Hi, I'd like you to start on a driverless low-lift pallet truck. It's for warehouse operators who run their own machines and pay for their own repairs. They want the dull runs from goods-in to the racks done without a driver, but a storeman must also be able to lead the truck by hand, and teach it a route by walking it once. They don't want markers in the floor or a server. Their fitters should get at the electrics quickly and find standard wear parts. It's a mid-priced product, about 400 a year.

It carries 1,500 kg with the load centre 600 mm from the pallet's near face. Pallets are open-bottomed, 800 x 1,200 and 1,000 x 1,200, entered from the narrow end, with 100 mm under the deck. On the 800 ones the openings run from 73 to 300 mm either side of the centre line. Lift the load at least 100 mm within 8 seconds. Loaded speed should be at least 1 m/s on the level, and it must climb short 5% ramps. A charge has to last 6 hours, moving about half the time and loaded on half of those trips.

The tightest gap, with 800 pallets, is 900 mm wide and 2.1 m high, and the turning radius can't exceed 1.65 m. Keep the truck under 400 kg so it can go on our van's tail lift. Floors are dry indoor concrete with people walking about, so it has to meet EN ISO 3691-4, and on the level a full-speed emergency stop with a full load should take no more than half a metre once the brake is on.

**Design reasoning**

**What the load and the floor ask**

Loaded, the truck weighs 1,850 kg.
- Rolling at 2% resistance takes 363 N. A 5% ramp raises that to 1,270 N.
- With the forks raised, the load rollers stand 1,166 mm behind the drive axle and the load centre 915 mm. The load therefore puts about 5.8 kN on each roller. The drive wheel carries about 5 kN once the casters have taken their share.

**Wheels and lift layout**

1. **One steered drive wheel, two sprung casters, two load rollers.** Two separately driven wheels would also steer, but they need two gearboxes, brakes and drives, and a tiller could not turn them mechanically. A single wheel under the tiller serves both modes. The casters press with 350 N each as fitted and reach about 850 N after 12 mm of travel, so they steady the truck and leave most of the front's weight on the drive wheel.

2. **One upright cylinder, with push rods to the fork tips.** The alternative is a cylinder in each fork. It would need the rod's 25 kN, which at 160 bar means a 45 mm bore and about 55 mm outside. The fork has only 55 mm between its deck's underside and its lower edge, so that loses. One cylinder also keeps both tips level.

**Lifting 1,500 kg from under a 100 mm deck**

3. **Forks.** Each is a 5 mm S355 channel, 160 wide and 60 high, with two 12 mm stiffeners. They measure 550 over both, inside the pallet's 600. Lowered, their top is at 85 mm; raised, at 200.

4. **Cylinder.** The 45 mm bore has 1,590 mm². Load and fork frame need 15.8 kN, or 99 bar before friction. With friction I estimate 126 bar, so the relief valve opens at 160. Both ends are balls in countersinks, so the cylinder only pushes. Two 35 mm guide rods take the tilting.

5. **Crank, push rods and roller arms.** Two pairs of links hold the crank's ends at one height, so it turns as the frame rises and pushes the rods.
   - The 135 mm roller arm has a 35 mm ear, which stands 31 mm above the pivot when lowered. The rod force is 5.8 x 135 / 31 = 25 kN.
   - A 28 mm rod, 865 mm between pins, buckles at 83 kN.
   - The 16 x 20 mm pin bushes see 78 MPa against a rating of 140. They run dry and need no greasing.
   - Each roller runs on two 6204 bearings.

**Driving, braking and steering**

6. **Traction.** A 750 W servo motor lies above the wheel. Stages of 19:95 and 14:76 give 27.1:1. One stage from a 14-tooth pinion would need a 380-tooth gear, far bigger than the wheel.

| Case | Needed at the wheel | Available |
|---|---|---|
| Level, loaded | 38 N m | 61 N m rated |
| 5% ramp, loaded | 133 N m | 184 N m peak |
| Wheel-side bearing, with 3 kN sideways at the tyre | 5.8 + 3 x 105 / 97.5 = 9.0 kN | 6305, about 11.6 kN static |

   The 12 N m brake on the motor loads the gears hardest: 12 x 27.1 = 326 N m, or 4.3 kN at the axle gear's teeth. All the traction gears are therefore case-hardened.

7. **Steering.** Turning the standing wheel takes about 0.6 x 5,000 x 0.070 / 4 = 52 N m. A 200 W motor through 137.5:1 gives 75 rated and 220 peak. The hollow spindle runs in two 6012 bearings. At 3 kN of tyre grip the lower one sees about 17.5 kN for a moment, against about 23 kN static. The tiller is keyed to the spindle and back-drives this gearing when the truck is led. The lock is 71° each way, with steel stops at 72.5°, and the upright tiller leans 20° forward. With a lock of 90° and a lean of 15°, a grip would pass the mast by 40 mm, and by 30 at the stops: room for a finger, not a hand. At 72.5° the middle of the grip stays 128 mm beside and 54 mm ahead of the mast's corner. Less its radius, that leaves √(128² + 54²) - 14.5 = 125 mm, and EN ISO 13854 asks 120 for an arm. The console is nearer: the middle of the grip passes 99 mm below its lower edge, 31 ahead and 11 beside its end, which leaves only √(99² + 31² + 11²) - 14.5 = 90 mm.

**Seeing, stopping and being led**

8. **Sensors.** The navigation lidar stands on a mast at 1.8 m, above most people. A safety scanner looks out under the hood, a pressure-sensitive bumper senses contact, and photocells watch the fork tips. A flap at the fork heel reports the pallet.

9. **Stop circuit.** A two-channel safety controller cuts the contactor, both drives' torque and the supply of lowering valve and pump relay together. The brake is spring-applied, so losing power closes it.

**Making 400 a year**

10. **Processes follow the volume.**
    - *Frames and forks:* laser-cut S355 plate, folded where needed, welded in jigs. Guide and pivot seats are bored after welding, because welding moves them.
    - *Covers, brackets and console:* laser-cut, folded sheet.
    - *Gear housing:* sand-cast iron with 1.5° draft. One casting holds the chamber and bearing bosses; only seats and joint faces are milled.
    - *Roller arms:* investment-cast steel, 800 a year. Cheeks, hub and push ear are one piece, with no weld where 25 kN enters.
    - *Hood:* vacuum-formed ABS, 3.7 mm, with sides drafted 3°. An injection tool this size would not pay back at 400.
    - *Tiller boot:* printed PA12.
    - *Shafts, pins and cylinder:* turned, with most running seats ground.
    - *Spur gears:* hobbed. The four small ones and the layshaft are case-hardened; the large steering gear stays at its supplied hardness.

11. **Bought parts.** Motors, drives, power pack, 48 V 40 Ah battery, casters, tyre, rollers, tiller head, screen, sensors, bearings, the lift's bushes and seals.

12. **Cables and hose.** Traction motor, encoder and brake cables drop through the spindle's 24 mm bore with a slack loop above, so that they can follow ±71° of steering. Mast cables run inside the tube. The lift hose makes one bend of 75 mm radius.

**Order of assembly**

1. Weld, bore and coat both frames.
2. Fit crank, rods, arms and rollers to the fork frame.
3. Stand the cylinder in the drive frame, bring in the fork frame, drop in the guide rods and pin the links.
4. Close the gearbox, add wheel and spindle, and raise the unit into its lower bearing. The upper one and its nut go on from above. Drop the steering motor in from above and set its backlash.
5. Add power pack, panels, battery and front sensors, then skirt, deck and cowl.
6. Fit tiller and mast, and slide on the hood.

**Service**

Two knobs and two screws free the hood, which slides forward off the electrics. With its plug pulled and two screws out, the 18 kg battery then slides out sideways.

**Check against the brief**

| Target | Verdict |
|---|---|
| 1,500 kg at 600 mm | To be tested: 126 bar estimated, 160 available |
| Pallet entry, 100 mm | Size met: 85 mm lowered, and 115 to 275 mm either side of the centre line, within 73 to 300. Steering in with 25 mm to spare is to be tested |
| Lift 100 mm in 8 s | Time met: 5.8 s for the 115 mm stroke at 1.9 l/min. Height narrowly missed: 15 mm goes in reaching the deck, and the give of forks, joints and tyres takes some of the other 100 (see below) |
| 1 m/s loaded | Met: 1.2 m/s within rated torque |
| 5% ramp | To be tested: above rated torque, so motor heat limits its length |
| Gap 900 x 2,100 mm | Size met: 809 x 1,835 mm. Keeping to the line with 45 mm each side is to be tested; nobody fits beside the truck there, so the site must mark the gap as a hazard zone |
| Turning radius 1.65 m | Met: 1.64 m at full lock with forks lowered, the worse case |
| Under 400 kg | Met: 350 kg |
| 6 hours | To be tested: about 250 W plus lifting, against 1.92 kWh / 6 h = 320 W |
| Stop in 0.5 m | To be tested: the brake can apply 3.1 kN but the tyre grips only about 3.0, and (3.0 + 0.36) kN on 1,850 kg gives 0.40 m |
| EN ISO 3691-4 | Missed while a grip can trap an arm against the console (step 1 below): 90 mm stay free there and 125 at the mast, against 120 for an arm. Missed forks first too, for want of person detection (step 3); the rest to be tested |
| Led and taught by hand, no markers or server | To be tested: lidar and computer are on board, the software is still to be written |
| Quick access, standard wear parts | Met for the electrics under the hood; bearings and the lift's bushes are standard sizes; quick access missed for the cylinder's seals |
| Mid price | Not costed: parts and labour have to be priced at 400 a year before release |

**Weak spots**
- Changing the cylinder's seals means parting the two frames. That comes of one cylinder between them and stays open: the cylinder must be made to come out with the frames joined, or the buyer asked to accept the longer repair.
- The tiller swings with the steering while the truck drives itself. A person in the scanner's field must therefore stop the steering as well. Someone beside the mast stands outside that field and can be knocked by a grip; how hard is still to be tested. At the steering's peak it could push with 220 / 0.23 = 960 N, so the drive's torque has to be limited in automatic running. An arm can also be trapped between a grip and the console's lower edge, where only 90 mm stay free. That can't be accepted as it is (step 1 below).
- The effort of leading the truck against the steering gearing is still to be tested.
- The back plate's weld toes reach an estimated 150 MPa at rated load, still to be tested. Their fatigue life has to be worked out first; if it is too short, the 12 mm plate must be thicker.

**To do next**

The model that follows has none of these changes yet, and its release waits for all of them.
1. Raise the console by 40 mm. The nearest point of the grip's middle is then 135 mm below its lower edge, 41 ahead and 9 beside its end, which leaves √(135² + 41² + 9²) - 14.5 = 127 mm for an arm.
2. Work out how far forks, joints and tyres give under 1,500 kg, and lengthen the lift's stroke by a little more than that. The pump has time for it (115 / 5.8 x 8 = 159 mm in 8 s), and the rods' force still peaks at 25 kN with the forks lowered, where the roller arms reach furthest. But the gland clears the lowered head plate by only 3 mm, the crank's levers are matched to 115 mm, and cables run 5 mm above the raised head plate, so all three have to be laid out anew.
3. Add a safety scanner that looks past the forks, since the photocells there aren't rated to protect people.

design.py (build123d, millimetres) builds the pieces and their assembly, and ends with product, the parts list, where each made piece names the folder of its shop programs. Its other words: bodies: what moves as one, the first standing still; joins: how the copies of a body hold; joints: a tree, each at 0 in the pose drawn; stops: copies that meet at the end of a range; loops: pins that close a linkage; couples: gears, screws, belts and cables; rolls: how it runs on the floor; springs: their two ends; cables: drawn only; order: each copy with the way it comes from, and how far; show: about six seconds of the product at work; along: threaded on before the wire is fixed; carries: the load of its use; yearly: how many are made in a year; spec: the ratings, loads, sizes and flows of such a product; drives: what moves each axis; tools: tool points with their payload. Part 1 of 5:

FILE: design.py
"""Driverless low-lift pallet truck for 1,500 kg. The hood faces -y, the forks point to +y and stand raised; the origin lies on the floor under the steering axis."""
import functools
import math

from build123d import *


X, Y, Z = Vector(1, 0, 0), Vector(0, 1, 0), Vector(0, 0, 1)
sin, cos, tan = (lambda angle, f=f: f(math.radians(angle)) for f in (math.sin, math.cos, math.tan))
SIDES = (1, -1)
SUB = Mode.SUBTRACT
UPWARD = (Align.CENTER, Align.CENTER, Align.MIN)


def both(points):
    """Points on the right, then their twins on the left."""
    return [(side * p[0], *p[1:]) for side in SIDES for p in points]


def symmetric(points):
    """A right half, continued back down the left."""
    return [*points, *[(-p[0], *p[1:]) for p in points[::-1]]]


def polar(radius, angle, about=(0, 0)):
    return about[0] + radius * cos(angle), about[1] + radius * sin(angle)


def bolt_circle(diameter, count, start=0):
    return [polar(diameter / 2, start + 360 * k / count) for k in range(count)]


# ---------------------------------------------------------------- standard sizes
PITCH = {3: 0.5, 4: 0.7, 5: 0.8, 6: 1, 8: 1.25, 10: 1.5, 12: 1.75}
CLEAR = {3: 3.4, 4: 4.5, 5: 5.5, 6: 6.6, 8: 9, 10: 11, 12: 13.5}
SUNK_HEAD = 2.24  # ISO 10642, times the thread
CIRCLIP = {10: (9.6, 1, 1.8), 12: (11.5, 1, 2.1), 14: (13.4, 1, 2.1), 16: (15.2, 1, 2.2), 20: (19, 1.2, 2.6), 28: (26.6, 1.5, 3.2)}  # DIN 471: groove, thickness, width
KEYS = {12: (4, 4, 2.5), 14: (5, 5, 3), 20: (6, 6, 3.5), 25: (8, 7, 4), 28: (8, 7, 4), 45: (14, 9, 5.5)}  # DIN 6885 by shaft: width, height, depth in the shaft
BEARINGS = {"6005": (25, 47, 12, 32), "6203": (17, 40, 12, 24.4), "6204": (20, 47, 14, 28.6), "6305": (25, 62, 17, 36.6), "6012": (60, 95, 18, 71.3)}  # bore, outside, width, inner ring
RUN, SLIP, PRESS, TIGHT = 0.05, 0.03, 0.05, 0.012  # taken off, or added to, the shaft
GRIPS = 0.02  # taken off the seat of a dowel or an outer ring
CLINCH = {4: (5.4, 7.9, 2), 6: (8.7, 11, 4)}  # self-clinching nuts: hole, body, height
RIVET_NUT = {4: (6, 10), 6: (9, 13)}  # hole, length
LEAD_IN, BACKLASH = 0.5, 0.08
EDGE_BREAK = 0.3  # on the cut edges of covers and plates that a hand meets; it is not modelled
SHEET, BRACKET, PLATE, HEAVY, THICK = 2, 3, 10, 15, 20

# ---------------------------------------------------------------- body
NOSE_Y, WALL_Y, REAR_Y, GROUND_GAP = -215, 172, 296, 25
OPENING_Z = 350  # the rear panel comes down this far behind the back plate, whose top edge stays covered over the whole lift
WALL_BACK = WALL_Y + PLATE
LEAN, SIDE_DRAFT, TOP_DRAFT, BOW = 23, 3, 3, 4.5
COWL_HALF, COWL_Y, TOP_Z, SHOULDER_Z, SHOULDER_R, TOP_R = 368, 168, 658, 308, 150, 45
HOOD_HALF, HOOD_FOOT, HOOD_TOP, HOOD_REAR, HOOD_T, HOOD_EDGE, CORNER_R, BROW_Z = 361, 157, 655, 170, 3.7, 38, 75, 440
RECESS_Y, RECESS_Z, RECESS_HALF = -100, 596, 65
CHIN_HALF, CHIN_Z, CAMERA_Z, CAMERA_D = 50, 169, 222, 54
DECK_HALF, DECK_Y, NECK_R = 112, 70, 46
KNOBS = both([(132, -50)])  # on the hood's top, from its rear edge
BUTTONS = [(-100, -70), (-78, -70), (95, -70)]
DECK_SCREWS = both([(62, 626)])
SKIRT_T, SKIRT_TOP, SKIRT_SCREWS, LIDAR_SLOT_Z = 8, 155, (-90, 25, 140), 80
BUMPER_W, BUMPER_Z, BUMPER_H, BUMPER_SCREWS, BUMPER_LEAD = 44, 42, 40, (-90, 130), (325, 90)
HOOD_SCREW_Y, HOOD_SCREW_Z = 100, 178
STOP_Y, STOP_Z, CHARGE_Z = 225, 588, 240
MAIN_SWITCH, MAIN_SWITCH_D = (240, 410), 54  # sunk into the cowl's left slant
AERIALS = both([(142, 254)])

# ---------------------------------------------------------------- drive frame
WING_Z, WING_T, CHEEK_X, CHEEK_FRONT = 118, 15, 222, -125
FLOOR_Z, CHEEK_OUT = WING_Z + WING_T, CHEEK_X + PLATE
SHELF_Z, SHELF_FRONT = 392, -135
SHELF_TOP = SHELF_Z + THICK
LEDGE_Z, POST_X, FRAME_REAR = 250, 168, 270
LEDGE_TOP, ROOF_Z = LEDGE_Z + THICK, TOP_Z - SHEET - HEAVY
LIFT_Y, GUIDE_X, GUIDE_D, GUIDE_FOOT, GUIDE_SEAT = 228, 110, 35, 25, 39
GUIDES = both([(GUIDE_X, LIFT_Y)])
CASTER, CASTER_D, CASTER_TRAIL = (268, -70), 75, 30
CASTER_TRAVEL, CASTER_CROWN, CASTER_POT, CASTER_SPRING = 12, 88, 46, (91, 135)  # the spring's lower and upper end
CASTER_HOLES = [(x, y) for x in (-26, 26) for y in (-36, 36)]
PUMP_X, PUMP_Y, PUMP_AXIS, PUMP_PORT_X = 288, 15, 48, -22
PUMP_SCREWS = [(PUMP_X + x, PUMP_Y) for x in (-25, 25)]
SENSOR_Y, SENSOR_FEET = -176, both([(80, -193), (115, -193)])
SENSOR_SCREWS = both([(18, 141), (14, CAMERA_Z)])
SWITCH_HOLES, MAST_CABLE_Z = both([(12, 0)]), 622
CABLE_HOLES, AERIAL_HOLES = [*both([(284, 395), (320, 280)]), (0, MAST_CABLE_Z)], both([(AERIALS[0][0], MAST_CABLE_Z)])
LIFT_SWITCHES, STEER_SWITCHES = [(252, 45), (252, 449)], [(0, 113), (0, -113)]  # each senses at the middle of its long side, 2 from the heel rib or the carrier dowel; the steering switches are then turned to the ends of the range
CABLE_HOLE_D, LEAD_HOLE_D, EYE_HOLE_D, RIB_HOLE_D, RIB_CABLE_HOLE = 30, 14, 10, 16, (261, 132)

# ---------------------------------------------------------------- forks and linkage, drawn lowered
LIFT, FORK_TOP, FORK_X, FORK_W, FORK_H, FORK_T, FORK_R = 115, 85, 195, 160, 60, 5, 15  # for open pallets of 800 x 1,200 and 1,000 x 1,200
HEEL_Y, FORK_L, NOSE_L, NOSE_H, BELLY_Z, BACK_T = 290, 1150, 150, 35, 12, 12
BACK_Y, BACK_HALF, TIP_Y, UNDER_TOP = HEEL_Y - BACK_T, FORK_X + FORK_W / 2 + 8, HEEL_Y + FORK_L, FORK_TOP - FORK_T
NOSE_PLAN = [(FORK_W / 2 - 1, TIP_Y - NOSE_L + 6), (64, TIP_Y - 62, FORK_R), (30, TIP_Y, FORK_R)]
EYE_Z, STIFFENER_T = 62, 12
STIFFENER_X = FORK_W / 2 - FORK_T - STIFFENER_T
EYE_LEAD = (FORK_X - STIFFENER_X + 7, UNDER_TOP - 6)
RIB_X, UPPER_RIB_X, LUG_FRONT, LOWER_LUG_Z, UPPER_LUG_Z = 222, 152, 188, 282, 475
BACK_FOOT, BEAM_DEPTH, BEAM_HALF = BELLY_Z + 6, 50, FORK_X + FORK_W / 2  # the heel beam is flush with the back plate's lower edge, clear of the raised crank
RIB_FOOT, RIB_TOP, RIB_TIP = BACK_FOOT + BACK_T, 445, 10  # the heel ribs stand on the beam, and reach almost to the head plate
ROLLER_D, ROLLER_L, ARM_L, ARM_T, ARM_LEVER, ARM_SPREAD, ARM_HUB, PIVOT_D, PIVOT_SEAT = 74, 93, 135, 11, 35, 115, 32, 20, 23
ARM_IN, ARM_END, ARM_WEB_L, ARM_WEB_T = ROLLER_L / 2 + 1.5, 18, 68, 14  # the roller and its two shims have 1 of play
ARM_OUT, PIVOT_SHIM = ARM_IN + ARM_T, 2  # the shims are picked to suit the welded fork, for 0.5 to 1 of play
PIVOT = (1085, 30)
ARM_DROP = math.degrees(math.asin((PIVOT[1] + LIFT - ROLLER_D / 2) / ARM_L))
AXLE, ARM_PIN = polar(ARM_L, -ARM_DROP, PIVOT), polar(ARM_LEVER, ARM_SPREAD - ARM_DROP, PIVOT)
CRANK, CRANK_L, CRANK_DROP, CRANK_LEVER, CRANK_SWING, CRANK_TUBE, CRANK_SHAFT, CRANK_SEAT = (230, 100), 165, 42, 45, 8, 40, 22, 25
CRANK_END, CRANK_PIN = polar(CRANK_L, 180 + CRANK_DROP, CRANK), polar(CRANK_LEVER, 270 + CRANK_SWING, CRANK)
LINK_L, LINK_LEAN, PIN_D, PIN_SEAT = 250, 2, 16, 18
ANCHOR = polar(LINK_L, 90 + LINK_LEAN, (CRANK_END[0], CRANK_END[1] + LIFT))
CLEVIS_W, CLEVIS_H, CLEVIS_GAP, CLEVIS_NOSE, CLEVIS_THROAT, CLEVIS_BACK = 41, 25, THICK + 1, 14, 53, 75
ROD_D, ROD_THREAD, ROD_NUT = 28, 16, 8  # 25 kN with the rated load; it buckles at 83
ROD_SPAN = math.dist(ARM_PIN, CRANK_PIN)
ROD_SLOPE = math.degrees(math.atan2(ARM_PIN[1] - CRANK_PIN[1], ARM_PIN[0] - CRANK_PIN[0]))
ROD_L = round(ROD_SPAN - 2 * (CLEVIS_THROAT + 2))
PALLET_STOP, PALLET_STOP_Z = (60, 25, 40), 120  # they meet the deck of an EN 13698 pallet, 100 to 144 high
FLAP, FLAP_W, FLAP_L, FLAP_T, FLAP_OUT, FLAP_LIP, FLAP_SPRING_Z = (298, 190), 120, 140, 4, 22, 40, 140  # only the lip stands out past the pallet stops
FLAP_SWITCH_Z, FLAP_SWITCH_OUT = 110, 5  # it switches 4 before the pallet is home; the flap lands on the back plate with 1 to spare
FLAP_SWING = math.degrees(math.atan2(HEEL_Y + FLAP_OUT - FLAP[0] + FLAP_T, FLAP_L - 2 * FLAP_T))
FLAP_BAR, FLAP_BAR_L = 14, FLAP_W - 2 * FLAP_T - 2
JUNCTION = (85, 58)

# ---------------------------------------------------------------- lift cylinder
RAM_D, BARREL_D, BARREL_BORE, GLAND_THREAD, WIPER_D = 35, 65, 45, 52, 43
BARREL_FLOOR, BARREL_TOP, PISTON_NOSE, PISTON_H = 20, 192, 16, 26
PORT, PORT_FACE, SUMP_D = 12, BARREL_D / 2 - 2, 34  # ISO 9974, M12 x 1.5
PORT_Z, GLAND_Z = LEDGE_TOP + BARREL_FLOOR + 7, BARREL_FLOOR + PISTON_NOSE + PISTON_H + LIFT
SEAL_GROOVE, STRIP_GROOVE = (35, PISTON_NOSE + 2.5, 8.5), (42, PISTON_NOSE + 14, 9.7)  # floor, start, width
BARREL_SCREWS, BANJO_EYE = both([(24, 0)]), 33.5
BALL_R, BALL_SEAT, BALL_TIP = 14, 24, 4.5  # both ends rock in countersinks, so that the cylinder only pushes and the rods guide
BARREL_BASE, ROD_SHOULDER, KEEPER_PLAY = 4.5, 2, 0.5  # gaps to the ledge, to the head plate, and under the screws that keep the ends in their seats
HOSE_D, HOSE_BEND, PUMP_PORT_Z = 11, 75, PORT_Z - BANJO_EYE - FLOOR_Z  # EN 857 1SC, DN6

# ---------------------------------------------------------------- drive unit: z along the axle from the wheel's middle, y up from the axle
WHEEL_D, WHEEL_W, RIM_D = 210, 70, 170
AXLE_GEAR, LAY_PINION, LAY_GEAR, MOTOR_PINION = (2, 76, -0.35), (2, 14, 0.35), (1.5, 95, 0), (1.5, 19, 0)  # module, teeth, shift
LAY_Y = AXLE_GEAR[0] * (AXLE_GEAR[1] + LAY_PINION[1]) / 2
MOTOR_Y = LAY_Y + LAY_GEAR[0] * (LAY_GEAR[1] + MOTOR_PINION[1]) / 2
BOSS_END, PAD_Z, CASE_BACK, CASE_FLOOR, CASE_RIM, CASE_TOP, CASE_SOLE, CASE_WALL, CAST_DRAFT = -3, 40, 42, 52, 107, 245, 86, 12, 1.5
AXLE_BEARING_Z, LAY_BEARING_Z, FIRST_Z, SECOND_Z, FIRST_W, SECOND_W = 7, 46, 61, 81, 16, 22
HUB_WEB, TYRE_PRESS, GEAR_PRESS = (-46, -6), 0.2, 0.04
AXLE_THREAD = (HUB_WEB[0] - 21, HUB_WEB[0] - 3)
WHEEL_SEAT, WHEEL_SHOULDER, SEAL_TRACK = BEARINGS["6305"][1], AXLE_BEARING_Z + BEARINGS["6305"][2], 35
PAD_INSIDE = CASE_FLOOR + 5
MOTOR_PILOT, MOTOR_L, BRAKE_D, BRAKE_L, ENCODER_L = 70, 120, 104, 38, 28
END_FLOAT = 0.4  # behind the bearings in the cover
MOTOR_HOLES = bolt_circle(90, 4, 45)  # 80 mm servo flange
COVER_SCREWS = both([polar(86, -65), polar(86, -15), (86, 85), (66.5, 161), (30, 228)])
COVER_DOWELS, DOWEL_DEPTH = [(85.5, 35), (-85.5, 55)], 10
FILLER = (-45, 135)
CARRIER_SCREWS = [(x, y) for x in (57, 87) for y in (-24, 24)]

# ---------------------------------------------------------------- steering
STEER_GEAR, STEER_PINION, STEER_GEAR_W, STEER_RANGE = (2, 110, 0), (2, 20, 0), 22, 71
STEER_GEAR_Z = WHEEL_D / 2 + CASE_TOP
STEER_X = -STEER_GEAR[0] * (STEER_GEAR[1] + STEER_PINION[1]) / 2
COLLAR_D, COLLAR_SEAT, SPINDLE_BORE, COLUMN_D, TURRET_BORE = 80, 4, 24, 50, 45
SPINDLE_Z = STEER_GEAR_Z + STEER_GEAR_W - COLLAR_SEAT
SEAT_Z, SEAT_L, SEAT_D = SHELF_Z - PLATE, 100, 108
_, STEER_RACE, STEER_RACE_W, _ = BEARINGS["6012"]
SPINDLE_SCREWS, SEAT_SCREWS = bolt_circle(45, 6), bolt_circle(136, 4, 45)
STOP_RADIUS, STOP_PIN = 92, 12
STEER_STOPS = [polar(STOP_RADIUS, side * 80) for side in SIDES]  # the carrier dowel meets them at 72.5 degrees
MOUNT_D, MOUNT_FLANGE_T, MOUNT_SETTING = 72, 8, 1  # the mount shifts so far each way, which sets the backlash
MOUNT_SCREWS = [polar(46, side * angle) for side in SIDES for angle in (70, 110)]
GEARHEAD_HOLES = bolt_circle(52, 4, 45)
CABLE_SLOT_Z, CABLE_SLOT_L = 535, 70

# ---------------------------------------------------------------- tiller: z along the arm from its pivot
TURRET_D, TURRET_Z, TURRET_TOP, TURRET_NECK_Z, TURRET_KEY_Z = 128, 653, 680, 628, 654
TILLER, TILLER_LEAN, TILLER_SWING = (-8, 722), 20, 60  # upright, the grips stay 125 from the mast at the steering stops
ARM_W, ARM_D, ARM_WALL, ARM_FOOT, ARM_TOP = 80, 60, 3, 30, 260  # EN 10219 tube
TILLER_LUG_X, TILLER_LUG_SCREWS = ARM_W / 2 + 0.5, (-22, 22)
CROSS_PIN, STOP_ARM, STOP_ANGLE = 10, 27, -10
GAS_FOOT, GAS_TOP = polar(25, 230, TILLER), (5, 195)
TILLER_STOP = polar(STOP_ARM, STOP_ANGLE, TILLER)
TILLER_SWITCH, CAM_R, CAM_LOBE = (32, TILLER[0]), 40.5, (30, 66)  # the lobe covers the switch between these leans; led by hand, the truck is braked outside them
HEAD_SCREW_Z, BOOT_SCREWS = ARM_TOP - 18, both([(18, 58)])
THROTTLE_Z, BELLY_BUTTON_Z = 432, 446
BOOT_ROWS = [(-34, 63, 45, 46), (-10, 63, 42, 47), (12, 62, 38, 46), (30, 58, 36, 41), (44, 49.5, 34, 35), (58, 44.5, 33, 33), (70, 43.5, 33, 33)]  # z, half width, front, rear
GRIP = [(96, 418), (191, 384, 26), (198, 312, 28), (90, 290)]

# ---------------------------------------------------------------- mast, console and sensor head
MAST, MAST_WALL, MAST_TOP = 70, 3, 1735
MAST_FOOT = (224, 80)
MAST_Z, MAST_FRONT = ROOF_Z + HEAVY + PLATE, LIFT_Y - MAST / 2
MAST_SCREWS = [(x, y) for x in (-72, 72) for y in (-25, 25)]
CONSOLE_W, CONSOLE_H, CONSOLE_D, CONSOLE_Z, CONSOLE_STEP = 376, 282, 52, 1333, 14
SCREEN_W, SCREEN_H = 262, 176
VESA = [(x, z) for x in (-50, 50) for z in (-50, 50)]  # VESA 100
CONSOLE_SCREWS = [(x, z) for x in (-18, 18) for z in (-90, 90)]
LID_SCREWS = [(-16, z) for z in (-85, 85)]
HEAD_W, HEAD_D, HEAD_Z, HEAD_TOP, HEAD_R = 138, 110, 1672, 1811, 14
CAP_Z = MAST_TOP + PLATE / 2
CAP_SIDE_SCREWS, CAP_FRONT_SCREWS, LIDAR_SCREWS = [(y, CAP_Z) for y in (-32, 32)], both([(18, CAP_Z)]), both([(52, 0)])
LAMP, LAMP_D, LAMP_AIM = (120, 1713), 72, 57
LAMP_SCREWS = [(0, 0), (14, 0)]  # the second holds the aim
LAMP_BOSSES = [polar(y, -90 - LAMP_AIM) for y, _ in LAMP_SCREWS]

# ---------------------------------------------------------------- electrics: centre, length, width, height
POWER_PANEL_T, CONTROL_Y = 8, -72
POWER_FACE, CONTROL_FACE = -CHEEK_OUT - POWER_PANEL_T, CONTROL_Y - BRACKET
POWER_SCREWS = [(y, z) for y in (-105, 152) for z in (158, 270)]
CONTROL_FEET = both([(178, -93)])
TRACTION_DRIVE, STEERING_DRIVE = ((72, 195), 124, 90, 42), ((-62, 200), 96, 70, 34)
CONTACTOR, FUSE = ((122, 335), 46, 50, 52), ((40, 350), 56, 26, 30)
SAFETY_RELAY, CONVERTER, SOUNDER = ((-48, 478), 50, 76, 55), ((-132, 478), 60, 80, 30), ((158, 505), 34, 34, 26)
COMPUTER = ((148, -8), 116, 96, 50)
BOARD, BOARD_W, BOARD_H, BOARD_T, STANDOFF = (62, 482), 130, 84, 1.6, 10
BOARD_HOLES = [(x, y) for x in (-60, 60) for y in (-37, 37)]
BOARD_PLUGS = {name: (16 * (k - 3), y) for y, row in ((30, ("safety bus", "tiller", "battery", "middle button", "right button", "lamp", "computer")),
                                                      (-30, ("supply", "enable", "lowered", "raised", "valve", "pump", "sounder"))) for k, name in enumerate(row)}
BATTERY_L, BATTERY_W, BATTERY_H, BATTERY_Y = 430, 104, 192, 112
BATTERY_Z = SHELF_TOP + BRACKET
TRAY_SCREWS = both([(170, BATTERY_Y)])
BATTERY_SCREWS = [(BATTERY_Y + y, BATTERY_Z + 24) for y in (-28, 28)]


# ================================================================ sketch and feature helpers
def rounded_path(points):
    """An open line through points; a third number rounds that corner."""
    with BuildLine() as line:
        start = Vector(points[0][:2])
        for before, here, after in zip(points, points[1:], points[2:]):
            corner, radius = Vector(here[:2]), here[2] if len(here) > 2 else 0
            a, b = (Vector(before[:2]) - corner).normalized(), (Vector(after[:2]) - corner).normalized()
            back = radius / tan(a.get_angle(b) / 2)
            if (corner + a * back - start).length > 1e-6:
                Line(start, corner + a * back)
            if radius:
                TangentArc(corner + a * back, corner + b * back, tangent=-a)
            start = corner + b * back
        Line(start, points[-1][:2])
    return line.wire()


def outline(points, mode=Mode.ADD):
    """A closed shape through points, in the sketch that is open."""
    middle = tuple((a + b) / 2 for a, b in zip(points[0][:2], points[-1][:2]))
    add(Face(rounded_path([middle, *points, middle])).clean(), mode=mode)


def beside(points, gap):
    """The same path, gap further to its left."""
    moved = []
    for k, p in enumerate(points):
        here = Vector(p[:2])
        ways = [(Vector(b[:2]) - Vector(a[:2])).normalized() for a, b in zip(points[max(k - 1, 0):k + 1], points[max(k, 1):k + 2])]
        a, b = ways[0], ways[-1]
        q = here + Z.cross(a + b) / (1 + a.dot(b)) * gap
        moved.append((q.X, q.Y, p[2] - gap * math.copysign(1, a.cross(b).Z)) if len(p) > 2 else (q.X, q.Y))
    return moved


def folded(points, thickness):
    """A bent sheet's section: one face runs through points, the other lies to their left."""
    outline([*points, *beside(points, thickness)[::-1]])


def lobes(*circles):
    """A lever's outline, drawn taut counter-clockwise round circles (x, y, radius)."""
    ways = [math.degrees(math.atan2(b[1] - a[1], b[0] - a[0]) - math.acos((a[2] - b[2]) / math.dist(a[:2], b[:2]))) for a, b in zip(circles, [*circles[1:], circles[0]])]
    edges = []
    for k, (c, n) in enumerate(zip(circles, [*circles[1:], circles[0]])):
        turn = (ways[k] - ways[k - 1]) % 360
        edges.append(Edge.make_three_point_arc(*(polar(c[2], ways[k - 1] + turn * f, c) for f in (0, 0.5, 1))))
        edges.append(Edge.make_line(polar(c[2], ways[k], c), polar(n[2], ways[k], n)))
    add(Face(Wire(edges)))


def window(centre, width, height, radius=0.0, mode=SUB):
    with Locations(centre):
        if radius:
            RectangleRounded(width, height, radius, mode=mode)
        else:
            Rectangle(width, height, mode=mode)


def rounds(points, diameter, mode=SUB):
    with Locations(*points):
        Circle(diameter / 2, mode=mode)


def bow(radius, start, end, width, mode):
    """A slot along an arc about the origin."""
    SlotArc(Edge.make_three_point_arc(*(polar(radius, angle) for angle in (start, (start + end) / 2, end))), width, mode=mode)


def chamfered(profile):
    """A turned profile of (diameter, z, chamfer) as (radius, z) points; a negative chamfer is a radius, and stays as the third number."""
    flat, out = [Vector(p[0] / 2, p[1]) for p in profile], []
    for k, (p, here) in enumerate(zip(profile, flat)):
        size = p[2] if len(p) > 2 else 0
        if size > 0:
            out += [tuple(here + (flat[n % len(flat)] - here).normalized() * size)[:2] for n in (k - 1, k + 1)]
        else:
            out.append((here.X, here.Y, -size))
    return out


def half_section(profile):
    with BuildSketch(Plane.XZ) as section:
        outline(chamfered(profile))
    return section.sketch


def turned(profile):
    with BuildPart() as p:
        revolve(half_section(profile), Axis.Z)
    return p.part


def sleeve(bore, outside, length, edge=LEAD_IN):
    return [(bore, 0, edge), (outside, 0, edge), (outside, length, edge), (bore, length, edge)]


def flanged(bore, outside, length, flange, flange_t):
    """A bush as turned; pressed in, its bore closes by about its interference."""
    return [(bore, -flange_t, LEAD_IN), (flange, -flange_t, 0.3), (flange, 0), (outside, 0), (outside, length, LEAD_IN), (bore, length, 0.3)]


def groove(size, diameter, z, way=1):
    """A circlip's groove in a rising profile; the clip's face lies at z, and the groove on the side `way` of it."""
    floor, thickness, _ = CIRCLIP[size]
    low, high = sorted((z, z + way * (thickness + 0.1)))
    return [(diameter, low), (floor, low), (floor, high), (diameter, high)]


def headed_pin(size, grip):
    d = size - RUN
    return [(0, -3), (size + 4, -3, LEAD_IN), (size + 4, 0), (d, 0), *groove(size, d, grip + 0.2), (d, grip + 4, 0.8), (0, grip + 4)]


def clipped_pin(size, grip):
    d = size - RUN
    return [(0, -4), (d, -4, 0.8), *groove(size, d, 0, -1), *groove(size, d, grip + 0.2), (d, grip + 4, 0.8), (0, grip + 4)]


def plain_pin(d, length):
    return [(0, -length / 2), (d, -length / 2, 1), (d, length / 2, 1), (0, length / 2)]


def ball_end(face, way, gap):
    """A turned ball end, from its flat tip to its shoulder, for a countersink in the plate that lies from face along way."""
    reach = BALL_R / cos(15) * sin(45)
    corner = BALL_SEAT / 2 - BALL_R / sin(45) + reach
    return [(2 * (reach - (BALL_TIP - corner) / tan(30)), face + way * BALL_TIP), (2 * reach, face + way * corner, -BALL_R), (2 * (reach + (corner + gap) * tan(30)), face - way * gap)]


def spots(points, way, level):
    """Places on a face that looks along way: points are (x, y), (x, z) or (y, z), level is the third coordinate."""
    return [Plane((level, u, v) if way.X else (u, level, v) if way.Y else (u, v, level), z_dir=way).location for u, v in points]


def shifted(points, by):
    return [(p[0] + by[0], p[1] + by[1]) for p in points]


def shifted_path(points, dx, dy):
    return [(p[0] + dx, p[1] + dy, *p[2:]) for p in points]


def drill(places, diameter, depth, sink=0):
    """Holes into a face, countersunk to the diameter sink."""
    mouth = [(sink, 0), (diameter, (diameter - sink) / 2)] if sink else [(diameter, 0)]
    with Locations(*places):
        add(turned([(0, 0.5), (mouth[0][0], 0.5), *mouth, (diameter, -depth), (0, -depth)]), mode=SUB)


def blind(places, diameter, depth, pilot, extra, sink=0):
    """Blind holes, finished to depth, with the pilot drill run on by extra."""
    mouth = [(sink, 0), (diameter, (diameter - sink) / 2)] if sink else [(diameter, 0)]
    with Locations(*places):
        add(turned([(0, 0.5), (mouth[0][0], 0.5), *mouth, (diameter, -depth), (pilot, -depth), (pilot, -depth - extra), (0, -depth - extra - 0.3 * pilot)]), mode=SUB)


def tap(places, size, depth):
    blind(places, size, depth, round(size - PITCH[size], 1), 3 * PITCH[size])


def countersink(places, size, depth):
    drill(places, CLEAR[size], depth, SUNK_HEAD * size)


def ream(points, way, diameter, thickness, level=0):
    """Fitting holes through a plate that lies from level along way, with a lead-in on both faces."""
    drill(spots(points, way, level + thickness), diameter, thickness, diameter + 2 * LEAD_IN)
    drill(spots(points, -way, level), diameter, 1, diameter + 2 * LEAD_IN)


def teeth(module, count, shift):
    """An involute gear's outline, with a tooth on +x."""
    pitch = module * count / 2
    base, tip, root = pitch * cos(20), pitch + module * (1 + shift), pitch - module * (1.25 - shift)
    involute = lambda r: math.tan(a := math.acos(min(base / r, 1))) - a
    half = lambda r: math.degrees((math.pi / 2 + 2 * shift * tan(20) - BACKLASH / module) / count + involute(pitch) - involute(r))
    low, edges = max(base, root), []
    for k in range(count):
        at = 360 * k / count
        for side in SIDES:
            edges.append(Edge.make_three_point_arc(*(polar(r, at + side * half(r)) for r in (low, (2 * low + tip) / 3, tip))))
            if low > root:
                edges.append(Edge.make_line(polar(root, at + side * half(low)), polar(low, at + side * half(low))))
        edges.append(Edge.make_three_point_arc(*(polar(tip, at + f * half(tip)) for f in (-1, 0, 1))))
        edges.append(Edge.make_three_point_arc(*(polar(root, at + a) for a in (half(low), 180 / count, 360 / count - half(low)))))
    add(Face(Wire(edges)))


def tip_diameter(gear):
    return gear[0] * (gear[1] + 2 + 2 * gear[2])


def meshed(turn, gear, mate, toward):
    """How far the mate is turned to mesh with a gear that is turned by `turn`, when it lies in the direction `toward`."""
    return toward + 180 + (180 - (turn - toward) * gear[1]) / mate[1]


def keyway_top(bore):
    return bore / 2 + KEYS[bore][1] - KEYS[bore][2] + 0.3


def hub_keyway(bore, low, high):
    with Locations((0, 0, low)):
        Box(keyway_top(bore), KEYS[bore][0], high - low, align=(Align.MIN, Align.CENTER, Align.MIN), mode=SUB)


def shaft_keyway(shaft, z, length):
    with BuildSketch(Plane.YZ.offset(shaft / 2 - KEYS[shaft][2])) as slot:
        with Locations((0, z)):
            SlotOverall(length, KEYS[shaft][0], rotation=90)
    extrude(slot.sketch, 10, mode=SUB)


def block(x, y, z, radius=0, mode=Mode.ADD):
    """A box between pairs of coordinates, its upright edges rounded."""
    with BuildSketch(Plane.XY.offset(z[0])) as base:
        window((sum(x) / 2, sum(y) / 2), x[1] - x[0], y[1] - y[0], radius, Mode.ADD)
    extrude(base.sketch, z[1] - z[0], mode=mode)


def barrel(places, diameter, length):
    with Locations(*places):
        Cylinder(diameter / 2, length, align=UPWARD)


def plan(half=HOOD_HALF, nose=NOSE_Y, radius=CORNER_R, rear=HOOD_REAR):
    """The body's right half from above: bowed front, round corner, side with draft."""
    flat, corner = 0.42 * half, half - (WALL_Y - nose) * tan(SIDE_DRAFT)
    x, y = corner, nose + (corner - flat) * tan(BOW)
    return [(flat, nose, 400), (half - (WALL_Y - y) * tan(SIDE_DRAFT), y, radius), (half - (WALL_Y - rear) * tan(SIDE_DRAFT), rear)]


def around(rear):
    """The whole body from above, from its left rear round the front."""
    return [(-p[0], *p[1:]) for p in plan(rear=rear)[::-1]] + plan(rear=rear)


def arch(inset):
    """The body from the front, from its right foot over the top."""
    shoulder = COWL_HALF - (TOP_Z - SHOULDER_Z) * tan(LEAN)
    return beside(symmetric([(COWL_HALF, GROUND_GAP), (COWL_HALF, SHOULDER_Z, SHOULDER_R), (shoulder, TOP_Z, TOP_R)]), inset)


def on_sides(ys, z, inset=0, way=1, sides=SIDES):
    """Places on the body's drafted sides, looking out (or in)."""
    normal = lambda side: Vector(side * cos(SIDE_DRAFT), -sin(SIDE_DRAFT), 0)
    return [Plane(Vector(side * (HOOD_HALF - (WALL_Y - y) * tan(SIDE_DRAFT)), y, z) - normal(side) * inset, z_dir=normal(side) * way).location for side in sides for y in ys]


def on_slants(y, z, inset=0):
    """Places on the cowl's slanted sides, x along the truck."""
    normal = lambda side: Vector(side * cos(LEAN), 0, sin(LEAN))
    return [Plane(Vector(side * (COWL_HALF - (z - SHOULDER_Z) * tan(LEAN)), y, z) - normal(side) * inset, x_dir=Y, z_dir=normal(side)).location for side in SIDES]


HOOD_ROOF = Plane((0, WALL_Y, HOOD_TOP), x_dir=X, z_dir=(0, -sin(TOP_DRAFT), cos(TOP_DRAFT)))


def on_roof(points, depth=0):
    return [HOOD_ROOF.location * Pos(x, y, -depth) for x, y in points]


def cowl_screws(y, inset=0):
    return [*(at for side in SIDES for at in spots([(y, 60), (y, 240)], X * side, side * (COWL_HALF - inset))), *on_slants(y, 480, inset)]


def ears(device):
    """The two screws of a device, at the ends of its base."""
    (u, v), length = device[:2]
    return [(u + side * (length / 2 + 6), v) for side in SIDES]


# ================================================================ covers
def ramp(x, blend):
    """Nothing below zero, x above it, blended between."""
    return 0 if x < -blend / 2 else x if x > blend / 2 else (x + blend / 2) ** 2 / (2 * blend)


@functools.cache
def hood_sections():
    """Level sections of the hood's skin: upright below, leaning in above shoulder and brow, rolled into the top, with the recess pressed in."""
    edge_z = HOOD_TOP - HOOD_EDGE * (1 - sin(LEAN))
    rows = [(z, 0) for z in (100, 130, 160, 190, 220, 248, 272, 294, 316, 340, 366, 394, 422, 450, 476, 499, 518, 535, 548, 557, 564, 570, 576, 582, 589, 597, 607, 618)]
    for angle in (LEAN, 36, 49, 62, 76, 90):
        z = HOOD_TOP - HOOD_EDGE * (1 - sin(angle))
        rows.append((z, HOOD_EDGE * (cos(LEAN) - cos(angle)) - (z - edge_z) * tan(LEAN)))
    grid = []
    for z, roll in rows:
        half = HOOD_HALF - ramp(z - SHOULDER_Z, 60) * tan(LEAN) - roll
        nose = NOSE_Y + ramp(z - BROW_Z, 200) * tan(LEAN) + roll
        radius = CORNER_R + 0.15 * ramp(z - 260, 150) - 0.27 * ramp(z - 500, 150) - roll
        path, right = rounded_path([(0, nose), *plan(half, nose, radius, WALL_Y + 20)]), []
        for k in range(41):
            p = path @ (0.5 * (k / 40) + 0.5 * (k / 40) ** 3)
            out = math.hypot(ramp(p.X - RECESS_HALF - 0.3 * (z - RECESS_Z) + 20, 10), ramp(RECESS_Z + 20 - z, 10)) - 20
            y = p.Y + ramp(RECESS_Y + roll - 1.8 * ramp(out, 24) - p.Y, 24)
            right.append(Vector(p.X, y, z - (WALL_Y - y) * tan(TOP_DRAFT) * min(ramp(z - BROW_Z, 100) / (edge_z - BROW_Z), 1)))
        grid.append([Vector(-p.X, p.Y, p.Z) for p in right[:0:-1]] + right)
    return grid


@functools.cache
def hood_body(wall):
    """The solid under the hood's skin, or under its inside."""
    grid, wires = hood_sections(), []
    for i, row in enumerate(grid):
        points = []
        for j, p in enumerate(row):
            normal = HOOD_ROOF.z_dir
            if i + 1 < len(grid):
                up = (grid[i + 1][j] - p).normalized() + (p - grid[i - 1][j]).normalized() if i else Z
                normal = (row[min(j + 1, len(row) - 1)] - row[max(j - 1, 0)]).cross(up).normalized()
            points.append(p - normal * wall)
        wires.append(Wire([Edge.make_spline(points, parameters=list(range(len(points)))), Edge.make_line(points[-1], points[0])]))
    return Solid.make_loft(wires)


HOOD_NOTCH = symmetric([(NECK_R, -NECK_R, NECK_R - 1), (NECK_R, DECK_Y - 25, 12), (DECK_HALF, DECK_Y + 5, 20), (DECK_HALF, WALL_Y + 12)])


def make_hood():
    with BuildPart() as p:
        add(hood_body(0))
        block((-400, 400), (-300, HOOD_REAR), (HOOD_FOOT, 700), mode=Mode.INTERSECT)
        add(hood_body(HOOD_T), mode=SUB)
        with BuildSketch(Plane.XY.offset(630)):  # notch round the turret and the deck
            outline(HOOD_NOTCH)
        extrude(amount=40, mode=SUB)
        with BuildSketch(Plane.XZ.offset(-NOSE_Y - 10)):  # camera hole, and the notch over the obstacle lidar
            rounds([(0, CAMERA_Z)], CAMERA_D + 2, Mode.ADD)
            window((0, CHIN_Z - 15), 2 * CHIN_HALF, 30, 5.5, Mode.ADD)
        extrude(amount=20, mode=SUB)
        drill(on_roof(KNOBS), 8, 6)
        drill(on_sides([HOOD_SCREW_Y], HOOD_SCREW_Z), 9, 6)
    return p.part


def make_skirt():
    with BuildPart() as p:
        with BuildSketch(Plane.XY.offset(GROUND_GAP)):
            folded(around(HOOD_REAR), SKIRT_T)
        extrude(amount=SKIRT_TOP - GROUND_GAP)
        with BuildSketch(Plane.XZ.offset(-NOSE_Y - 10)):  # window of the obstacle lidar
            window((0, LIDAR_SLOT_Z + 50), 2 * CHIN_HALF, 100, 8, Mode.ADD)
        extrude(amount=20, mode=SUB)
        countersink(on_sides(SKIRT_SCREWS, WING_Z + WING_T / 2), 5, SKIRT_T)
        drill([*on_sides(BUMPER_SCREWS, BUMPER_Z), *spots(both([(110, BUMPER_Z)]), -Y, NOSE_Y)], CLEAR[5], SKIRT_T)
        drill(on_sides(BUMPER_LEAD[1:], BUMPER_Z, sides=(-1,)), 10, SKIRT_T)
    return p.part


def make_cowl():
    with BuildPart() as p:
        with BuildSketch(Plane.XZ.offset(-COWL_Y)):
            folded(arch(0), SHEET)
        extrude(amount=COWL_Y - REAR_Y)
        drill(cowl_screws(WALL_Y + PLATE / 2), CLEAR[5], SHEET)
        drill(on_slants(STOP_Y, STOP_Z), 22.5, SHEET)  # IEC 60947 panel hole
        drill(spots([(STOP_Y, CHARGE_Z)], -X, -COWL_HALF), 22.5, SHEET)  # charging socket
        drill(on_slants(*MAIN_SWITCH)[1:], MAIN_SWITCH_D + 0.5, SHEET)
        with BuildSketch(Plane.XY.offset(TOP_Z)):  # round the mast's foot: with its leads unplugged, the cowl slides up the mast
            window((0, LIFT_Y), MAST_FOOT[0] + 2, MAST_FOOT[1] + 2, 9, Mode.ADD)
        extrude(amount=-SHEET, mode=SUB)
        drill(spots(AERIALS, Z, TOP_Z), 10, SHEET)
    return p.part


def make_rear_panel():
    with BuildPart() as p:
        with BuildSketch(Plane.XZ):
            outline(arch(SHEET))
            outline(symmetric([(BACK_HALF, 0), (BACK_HALF, OPENING_Z, 10)]), SUB)
        extrude(amount=-SHEET)
    return p.part


def make_deck():
    under = HOOD_TOP - HOOD_T / cos(TOP_DRAFT)
    with BuildPart() as p:
        with BuildSketch(Plane.YZ):
            folded([(WALL_Y, 616), (WALL_Y, under, 2 * SHEET), (5, under - (WALL_Y - 5) * tan(TOP_DRAFT))], SHEET)
        extrude(amount=155, both=True)
        with BuildSketch(HOOD_ROOF):
            rounds([(0, -WALL_Y)], 2 * NECK_R - 2, Mode.ADD)
            for side in SIDES:
                outline([(side * 58, -180), (side * 160, -180), (side * 160, -95), (side * 58, -150)])
        extrude(amount=-8, mode=SUB)
        with BuildSketch(Plane.XZ.offset(-WALL_Y)):  # ways for the mast and aerial cables
            for x, width, height in ((0, 40, 38), *both([(AERIALS[0][0] + 8, 40, 24)])):
                window((x, MAST_CABLE_Z), width, height, 4, Mode.ADD)
        extrude(amount=SHEET, mode=SUB)
        drill(spots(DECK_SCREWS, -Y, WALL_Y - SHEET), CLEAR[5], SHEET)
        drill(on_roof(KNOBS, HOOD_T), CLINCH[6][0], SHEET)
        drill(on_roof(BUTTONS, HOOD_T), 12.2, SHEET)
    return p.part


# ================================================================ drive frame
def make_bulkhead():
    with BuildPart() as p:
        with BuildSketch(Plane.XZ):
            outline(arch(SHEET))
            for side in SIDES:  # crank arms
                window((side * FORK_X, 133), 30, 176, 8)
            rounds([(0, PORT_Z)], 28)
            rounds(CABLE_HOLES, CABLE_HOLE_D)
            rounds(both([(RIB_X + HEAVY / 2, CRANK[1])]), 10)  # way in for the key of the crank shaft's set screws
            rounds(AERIAL_HOLES, LEAD_HOLE_D)
        extrude(amount=-PLATE)
        tap(cowl_screws(PLATE / 2, SHEET), 5, 12)
        drill(spots(DECK_SCREWS, -Y, 0), 5, PLATE)
        drill(spots([(x, z + along) for x, z in LIFT_SWITCHES for along, _ in SWITCH_HOLES], Y, PLATE), 4, PLATE)
    return p.part


def make_shelf():
    with BuildPart() as p:
        with BuildSketch():
            outline(symmetric([(CHEEK_OUT, SHELF_FRONT, 12), (CHEEK_OUT, WALL_Y)]))
            rounds([(0, 0)], SEAT_D + 0.5)
            rounds([(STEER_X, 0)], MOUNT_D + 2 * MOUNT_SETTING)
        extrude(amount=THICK)
        countersink(spots(SEAT_SCREWS, Z, THICK), 10, THICK)
        ream(STEER_STOPS, Z, STOP_PIN - GRIPS, THICK)
        drill(spots(shifted(MOUNT_SCREWS, (STEER_X, 0)), Z, THICK), 8, THICK)
        drill(spots(CONTROL_FEET, Z, THICK), 6, THICK)
        drill(spots(TRAY_SCREWS, Z, THICK), 5, THICK)
        drill(spots([*ears(COMPUTER), *(tuple((at * Pos(*hole, 0)).position)[:2] for at in LIMIT_SWITCHES[2:] for hole in SWITCH_HOLES)], Z, THICK), 4, THICK)
    return p.part


def make_cheek():
    with BuildPart() as p:
        with BuildSketch(Plane.YZ):
            outline([(CHEEK_FRONT, FLOOR_Z), (WALL_Y, FLOOR_Z), (WALL_Y, SHELF_Z), (CHEEK_FRONT, SHELF_Z)])
            window((WALL_Y, PORT_Z), 72, 30, 10)  # the hose passes without touching
            window((22, 228), 200, 120, 30)
            rounds([ANCHOR], 26)  # way in for the link's pin
        extrude(amount=PLATE)
        drill(spots(POWER_SCREWS, X, PLATE), 6, PLATE)
    return p.part


def make_wing():
    edge = beside([(58, NOSE_Y), *plan(rear=WALL_Y)], SKIRT_T)
    with BuildPart() as p:
        with BuildSketch():
            outline([(58, edge[0][1] + 1), (edge[1][0], edge[1][1] + 1, 400), (edge[2][0], edge[2][1] + 1, CORNER_R), (edge[3][0], WALL_Y), (CHEEK_X, WALL_Y), (CHEEK_X, -50, 20), (58, -170, 5)])
            rounds([CASTER], CASTER_POT + 2)
        extrude(amount=WING_T)
        tap(on_sides(SKIRT_SCREWS, WING_T / 2, SKIRT_T, sides=(1,)), 5, 14)
        drill(spots(shifted(CASTER_HOLES, CASTER), Z, WING_T), 8, WING_T)
        drill(spots(PUMP_SCREWS, Z, WING_T), CLEAR[8], WING_T)
        drill(spots(SENSOR_FEET[:2], Z, WING_T), 5, WING_T)
        drill(spots([BUMPER_LEAD], Z, WING_T), LEAD_HOLE_D, WING_T)
    return p.part


def make_hood_post():
    step, low, high = HOOD_T - SKIRT_T - 0.5, HOOD_FOOT - FLOOR_Z, HOOD_SCREW_Z - FLOOR_Z + 12
    with BuildPart() as p:
        with BuildSketch(Plane.XZ):
            outline([(-20, 0), (step, 0), (step, low), (0, low + 3), (0, high, 3), (-20, high, 5)])
        extrude(amount=WING_T / 2, both=True)
        drill(spots([(0, HOOD_SCREW_Z - FLOOR_Z)], X, 0), 6, 20)
    return p.part


def make_link_lug():
    with BuildPart() as p:
        with BuildSketch(Plane.YZ):
            outline([(-32, SHELF_Z - ANCHOR[1]), (-20, -20, 18), (20, -20, 18), (32, SHELF_Z - ANCHOR[1])])
        extrude(amount=THICK)
        ream([(0, 0)], X, PIN_SEAT, THICK)
    return p.part


def make_ledge():
    with BuildPart() as p:
        block((-POST_X, POST_X), (WALL_BACK - LIFT_Y, FRAME_REAR - LIFT_Y), (0, THICK))
        ream(both([(GUIDE_X, 0)]), Z, GUIDE_FOOT, THICK)
        drill(spots([(0, 0)], Z, THICK), CLEAR[12], THICK, BALL_SEAT)
        drill(spots(BARREL_SCREWS, Z, THICK), 10, THICK)
    return p.part


def make_post():
    with BuildPart() as p:
        with BuildSketch(Plane.YZ):
            outline([(0, 0), (FRAME_REAR - WALL_BACK, 0), (FRAME_REAR - WALL_BACK, ROOF_Z - LEDGE_Z), (0, ROOF_Z - LEDGE_Z)])
        extrude(amount=PLATE)
    return p.part


def make_frame_top():
    with BuildPart() as p:
        block((-POST_X - PLATE, POST_X + PLATE), (WALL_BACK - LIFT_Y, FRAME_REAR - LIFT_Y), (0, HEAVY))
        drill(spots([(0, 0)], Z, HEAVY), 50, HEAVY)
        drill(spots(both([(GUIDE_X, 0)]), Z, HEAVY), GUIDE_D, HEAVY, GUIDE_D + 2 * LEAD_IN)
        drill(spots(MAST_SCREWS, Z, HEAVY), 10, HEAVY)
        drill(spots(shifted(AERIALS, (0, -LIFT_Y)), Z, HEAVY), 8, HEAVY)
        drill(spots(both([(GUIDE_X, HEAVY / 2)]), Y, FRAME_REAR - LIFT_Y), 8, 28)
    return p.part


GUIDE_ROD = [(0, -THICK + 1), (GUIDE_FOOT - SLIP, -THICK + 1, 1), (GUIDE_FOOT - SLIP, 0), (GUIDE_D - RUN, 0, 1), (GUIDE_D - RUN, ROOF_Z + HEAVY - LEDGE_TOP - 0.2, 1), (0, ROOF_Z + HEAVY - LEDGE_TOP - 0.2)]


def make_guide_rod():
    return turned(GUIDE_ROD)


def make_sensor_bracket():
    inner = SENSOR_Y + BRACKET
    with BuildPart() as p:
        with BuildSketch(Plane.YZ):
            folded([(-204, FLOOR_Z), (inner, FLOOR_Z, 2 * BRACKET), (inner, 252)], BRACKET)
        extrude(amount=128, both=True)
        with BuildSketch(Plane.XZ.offset(160)):
            window((0, FLOOR_Z), 130, 20, mode=Mode.ADD)
            for side in SIDES:
                outline([(side * 130, 172), (side * 130, 260), (side * 28, 260), (side * 28, 200), (side * 50, 172)])
        extrude(amount=50, mode=SUB)
        with BuildSketch(Plane.XZ.offset(-inner)):
            outline(symmetric([(52, FLOOR_Z + 12), (52, LIDAR_SLOT_Z - 20, 8)]))
        extrude(amount=BRACKET)
        drill(spots(SENSOR_SCREWS, Y, inner), CLEAR[4], BRACKET)
        drill(spots(SENSOR_FEET, Z, FLOOR_Z + BRACKET), CLEAR[5], BRACKET)
    return p.part


def make_power_panel():
    with BuildPart() as p:
        with BuildSketch(Plane.YZ):
            outline([(-125, 138, 6), (164, 138, 6), (164, 335, 6), (145, 368, 6), (-125, 368, 6)])
        extrude(amount=POWER_PANEL_T)
        drill(spots(POWER_SCREWS, -X, 0), CLEAR[6], POWER_PANEL_T)
        drill(spots([hole for device in (TRACTION_DRIVE, STEERING_DRIVE, CONTACTOR, FUSE) for hole in ears(device)], -X, 0), 4, POWER_PANEL_T)
    return p.part


def make_control_panel():
    with BuildPart() as p:
        with BuildSketch(Plane.YZ):
            folded([(-104, SHELF_TOP), (CONTROL_Y, SHELF_TOP, 2 * BRACKET), (CONTROL_Y, 532)], BRACKET)
        extrude(amount=192, both=True)
        drill(spots(CONTROL_FEET, Z, SHELF_TOP + BRACKET), CLEAR[6], BRACKET)
        drill(spots([hole for device in (SAFETY_RELAY, CONVERTER, SOUNDER) for hole in ears(device)], Y, CONTROL_Y), CLINCH[4][0], BRACKET)
        drill(spots(shifted(BOARD_HOLES, BOARD), Y, CONTROL_Y), 4.2, BRACKET)  # M3 clinch standoffs
    return p.part


def make_battery_tray():
    half, end = BATTERY_W / 2 + 1 + BRACKET, -BATTERY_L / 2 - BRACKET
    with BuildPart() as p:
        with BuildSketch(Plane.YZ.offset(end + 18)):  # guide channel
            folded([(-half, 36), (-half, 0, 2 * BRACKET), (half, 0, 2 * BRACKET), (half, 36)], BRACKET)
        extrude(amount=BATTERY_L - 15)
        with BuildSketch(Plane.XZ):  # end tab
            folded([(end, 40), (end, 0, 2 * BRACKET), (end + 18, 0)], BRACKET)
        extrude(amount=42, both=True)
        drill(spots(shifted(TRAY_SCREWS, (0, -BATTERY_Y)), Z, BRACKET), CLEAR[5], BRACKET)
        drill(spots(shifted(BATTERY_SCREWS, (-BATTERY_Y, -SHELF_TOP)), -X, end), CLEAR[6], BRACKET)
    return p.part

def make_io_board():
    with BuildPart() as p:
        with BuildSketch():
            RectangleRounded(BOARD_W, BOARD_H, 3)
            rounds(BOARD_HOLES, 3.2)
        extrude(amount=BOARD_T)
    return p.part


# ================================================================ fork frame
def make_back_plate():
    with BuildPart() as p:
        with BuildSketch(Plane.XZ):
            outline(symmetric([(BACK_HALF, BACK_FOOT, 5), (BACK_HALF, OPENING_Z + 15, 60), (205, 520, 30)]))
            for side in SIDES:  # push rods
                outline(shifted_path(symmetric([(CLEVIS_W / 2 + 4.5, 39, 6), (CLEVIS_W / 2 + 4.5, UNDER_TOP, 3)]), side * FORK_X, 0), SUB)
            rounds(both([EYE_LEAD]), EYE_HOLE_D)
        extrude(amount=-BACK_T)
        drill(spots([(0, FLAP_SWITCH_Z)], Y, BACK_T), 12, BACK_T)
        drill(spots(ears((JUNCTION, 50)), Y, BACK_T), 4, BACK_T)
        with Locations(*spots([(0, FLAP_SPRING_Z)], Y, BACK_T)):
            add(turned([(0, 0), (11, 0), (11, -4), (0, -7.3)]), mode=SUB)
    return p.part


def make_heel_rib():
    with BuildPart() as p:
        with BuildSketch(Plane.YZ):
            outline([(BACK_Y, RIB_FOOT), (BACK_Y, RIB_TOP), (BACK_Y - RIB_TIP, RIB_TOP), (LUG_FRONT, 335, 10), (LUG_FRONT, 41, 2), (LUG_FRONT + 14, 41, 5), (BACK_Y - BEAM_DEPTH, RIB_FOOT)])
            rounds([CRANK_PIN], 25)  # way in for the clevis pin
            rounds([RIB_CABLE_HOLE], RIB_HOLE_D)
        extrude(amount=HEAVY)
        ream([CRANK], X, CRANK_SHAFT, HEAVY)
        drill(spots([(HEAVY / 2, CRANK[1])], -Y, LUG_FRONT), 8, CRANK[0] - LUG_FRONT - 8)
    return p.part


def make_heel_beam():
    """Ties both webs of each blade to the heel ribs, under the push rods' windows."""
    with BuildPart() as p:
        block((-BEAM_HALF, BEAM_HALF), (-BEAM_DEPTH, 0), (0, BACK_T))
    return p.part


def make_upper_rib():
    with BuildPart() as p:
        with BuildSketch(Plane.YZ):
            outline([(0, 0), (0, UPPER_LUG_Z - LOWER_LUG_Z - THICK), (-80, UPPER_LUG_Z - LOWER_LUG_Z - THICK), (-80, 0)])
        extrude(amount=PLATE)
    return p.part


LUG_PLAN = symmetric([(UPPER_RIB_X + PLATE, LUG_FRONT - LIFT_Y, 8), (UPPER_RIB_X + PLATE, BACK_Y - LIFT_Y)])


def make_guide_plate():
    with BuildPart() as p:
        with BuildSketch():
            outline(LUG_PLAN)
            window((0, -25), BARREL_D + 9, BARREL_D + 59, 36)
        extrude(amount=THICK)
        drill(spots(both([(GUIDE_X, 0)]), Z, THICK), GUIDE_SEAT, THICK, GUIDE_SEAT + 2 * LEAD_IN)
    return p.part


def make_head_plate():
    with BuildPart() as p:
        with BuildSketch():
            outline(LUG_PLAN)
        extrude(amount=THICK)
        drill(spots(both([(GUIDE_X, 0)]), Z, THICK), GUIDE_SEAT, THICK, GUIDE_SEAT + 2 * LEAD_IN)
        drill(spots([(0, 0)], -Z, 0), CLEAR[12], THICK, BALL_SEAT)
    return p.part


def belly(edge_z):
    return [(PIVOT[0] - 110, edge_z, 100), (PIVOT[0] - 35, BELLY_Z, 60), (PIVOT[0] + 35, BELLY_Z, 60)]


def make_fork_blade():
    half, end = FORK_W / 2, TIP_Y - NOSE_L
    with BuildPart() as p:
        with BuildSketch(Plane.XZ.offset(-HEEL_Y)):
            folded([(half, 0), (half, FORK_TOP, FORK_R), (-half, FORK_TOP, FORK_R), (-half, 0)], FORK_T)
        extrude(amount=HEEL_Y - end)
        with BuildSketch(Plane.YZ):  # lower edge, with a belly under the pivot
            outline([(HEEL_Y, FORK_TOP - FORK_H), *belly(FORK_TOP - FORK_H), (PIVOT[0] + 110, FORK_TOP - FORK_H, 100), (end, UNDER_TOP - NOSE_H), (end, -1), (HEEL_Y, -1)])
        extrude(amount=half, both=True, mode=SUB)
        with BuildSketch(Plane.XY.offset(UNDER_TOP)):  # tapered tip, behind a bend relief
            outline(symmetric([(half - FORK_R - 3, end), (half - FORK_R - 3, end + 6), *NOSE_PLAN]))
        extrude(amount=FORK_T)
        with BuildSketch(Plane.XY.offset(UNDER_TOP)):  # openings over the roller and the arm's ear
            window((0, PIVOT[0] + ARM_L - 10), ROLLER_L + 7, 120, 18, Mode.ADD)
            window((0, PIVOT[0]), 28, 56, 6, Mode.ADD)
        extrude(amount=FORK_T, mode=SUB)
        for side in SIDES:
            drill(spots([PIVOT], X * side, side * half), PIVOT_SEAT, FORK_T)
    return p.part


def make_fork_nose():
    """Its ends are butt-welded to the blade's webs, and carry the tip's load into them."""
    with BuildPart() as p:
        with BuildSketch():
            folded(shifted_path(symmetric([(FORK_W / 2, TIP_Y - NOSE_L + 1), *NOSE_PLAN[1:]]), 0, -TIP_Y), FORK_T)
        extrude(amount=-NOSE_H)
        drill(spots([(0, EYE_Z - UNDER_TOP)], Y, 0), 18, FORK_T)
    return p.part


def make_fork_stiffener():
    low, high = FORK_TOP - FORK_H + 4, FORK_TOP - FORK_R - 2
    with BuildPart() as p:
        with BuildSketch(Plane.YZ):
            outline([(HEEL_Y, low), *belly(low), (PIVOT[0] + 75, 23, 5), (PIVOT[0] + 75, high, 5), (HEEL_Y, high)])
        extrude(amount=STIFFENER_T)
        ream([PIVOT], X, PIVOT_SEAT, STIFFENER_T)
    return p.part


def make_pallet_stop():
    with BuildPart() as p:
        Box(*PALLET_STOP)
    return p.part


def make_flap_bar():
    with BuildPart() as p:
        Box(FLAP_BAR_L, FLAP_BAR, FLAP_BAR)
        for side in SIDES:
            tap(spots([(FLAP[0] - HEEL_Y - FLAP_BAR / 2, 0)], X * side, side * FLAP_BAR_L / 2), 5, 12)
    return p.part
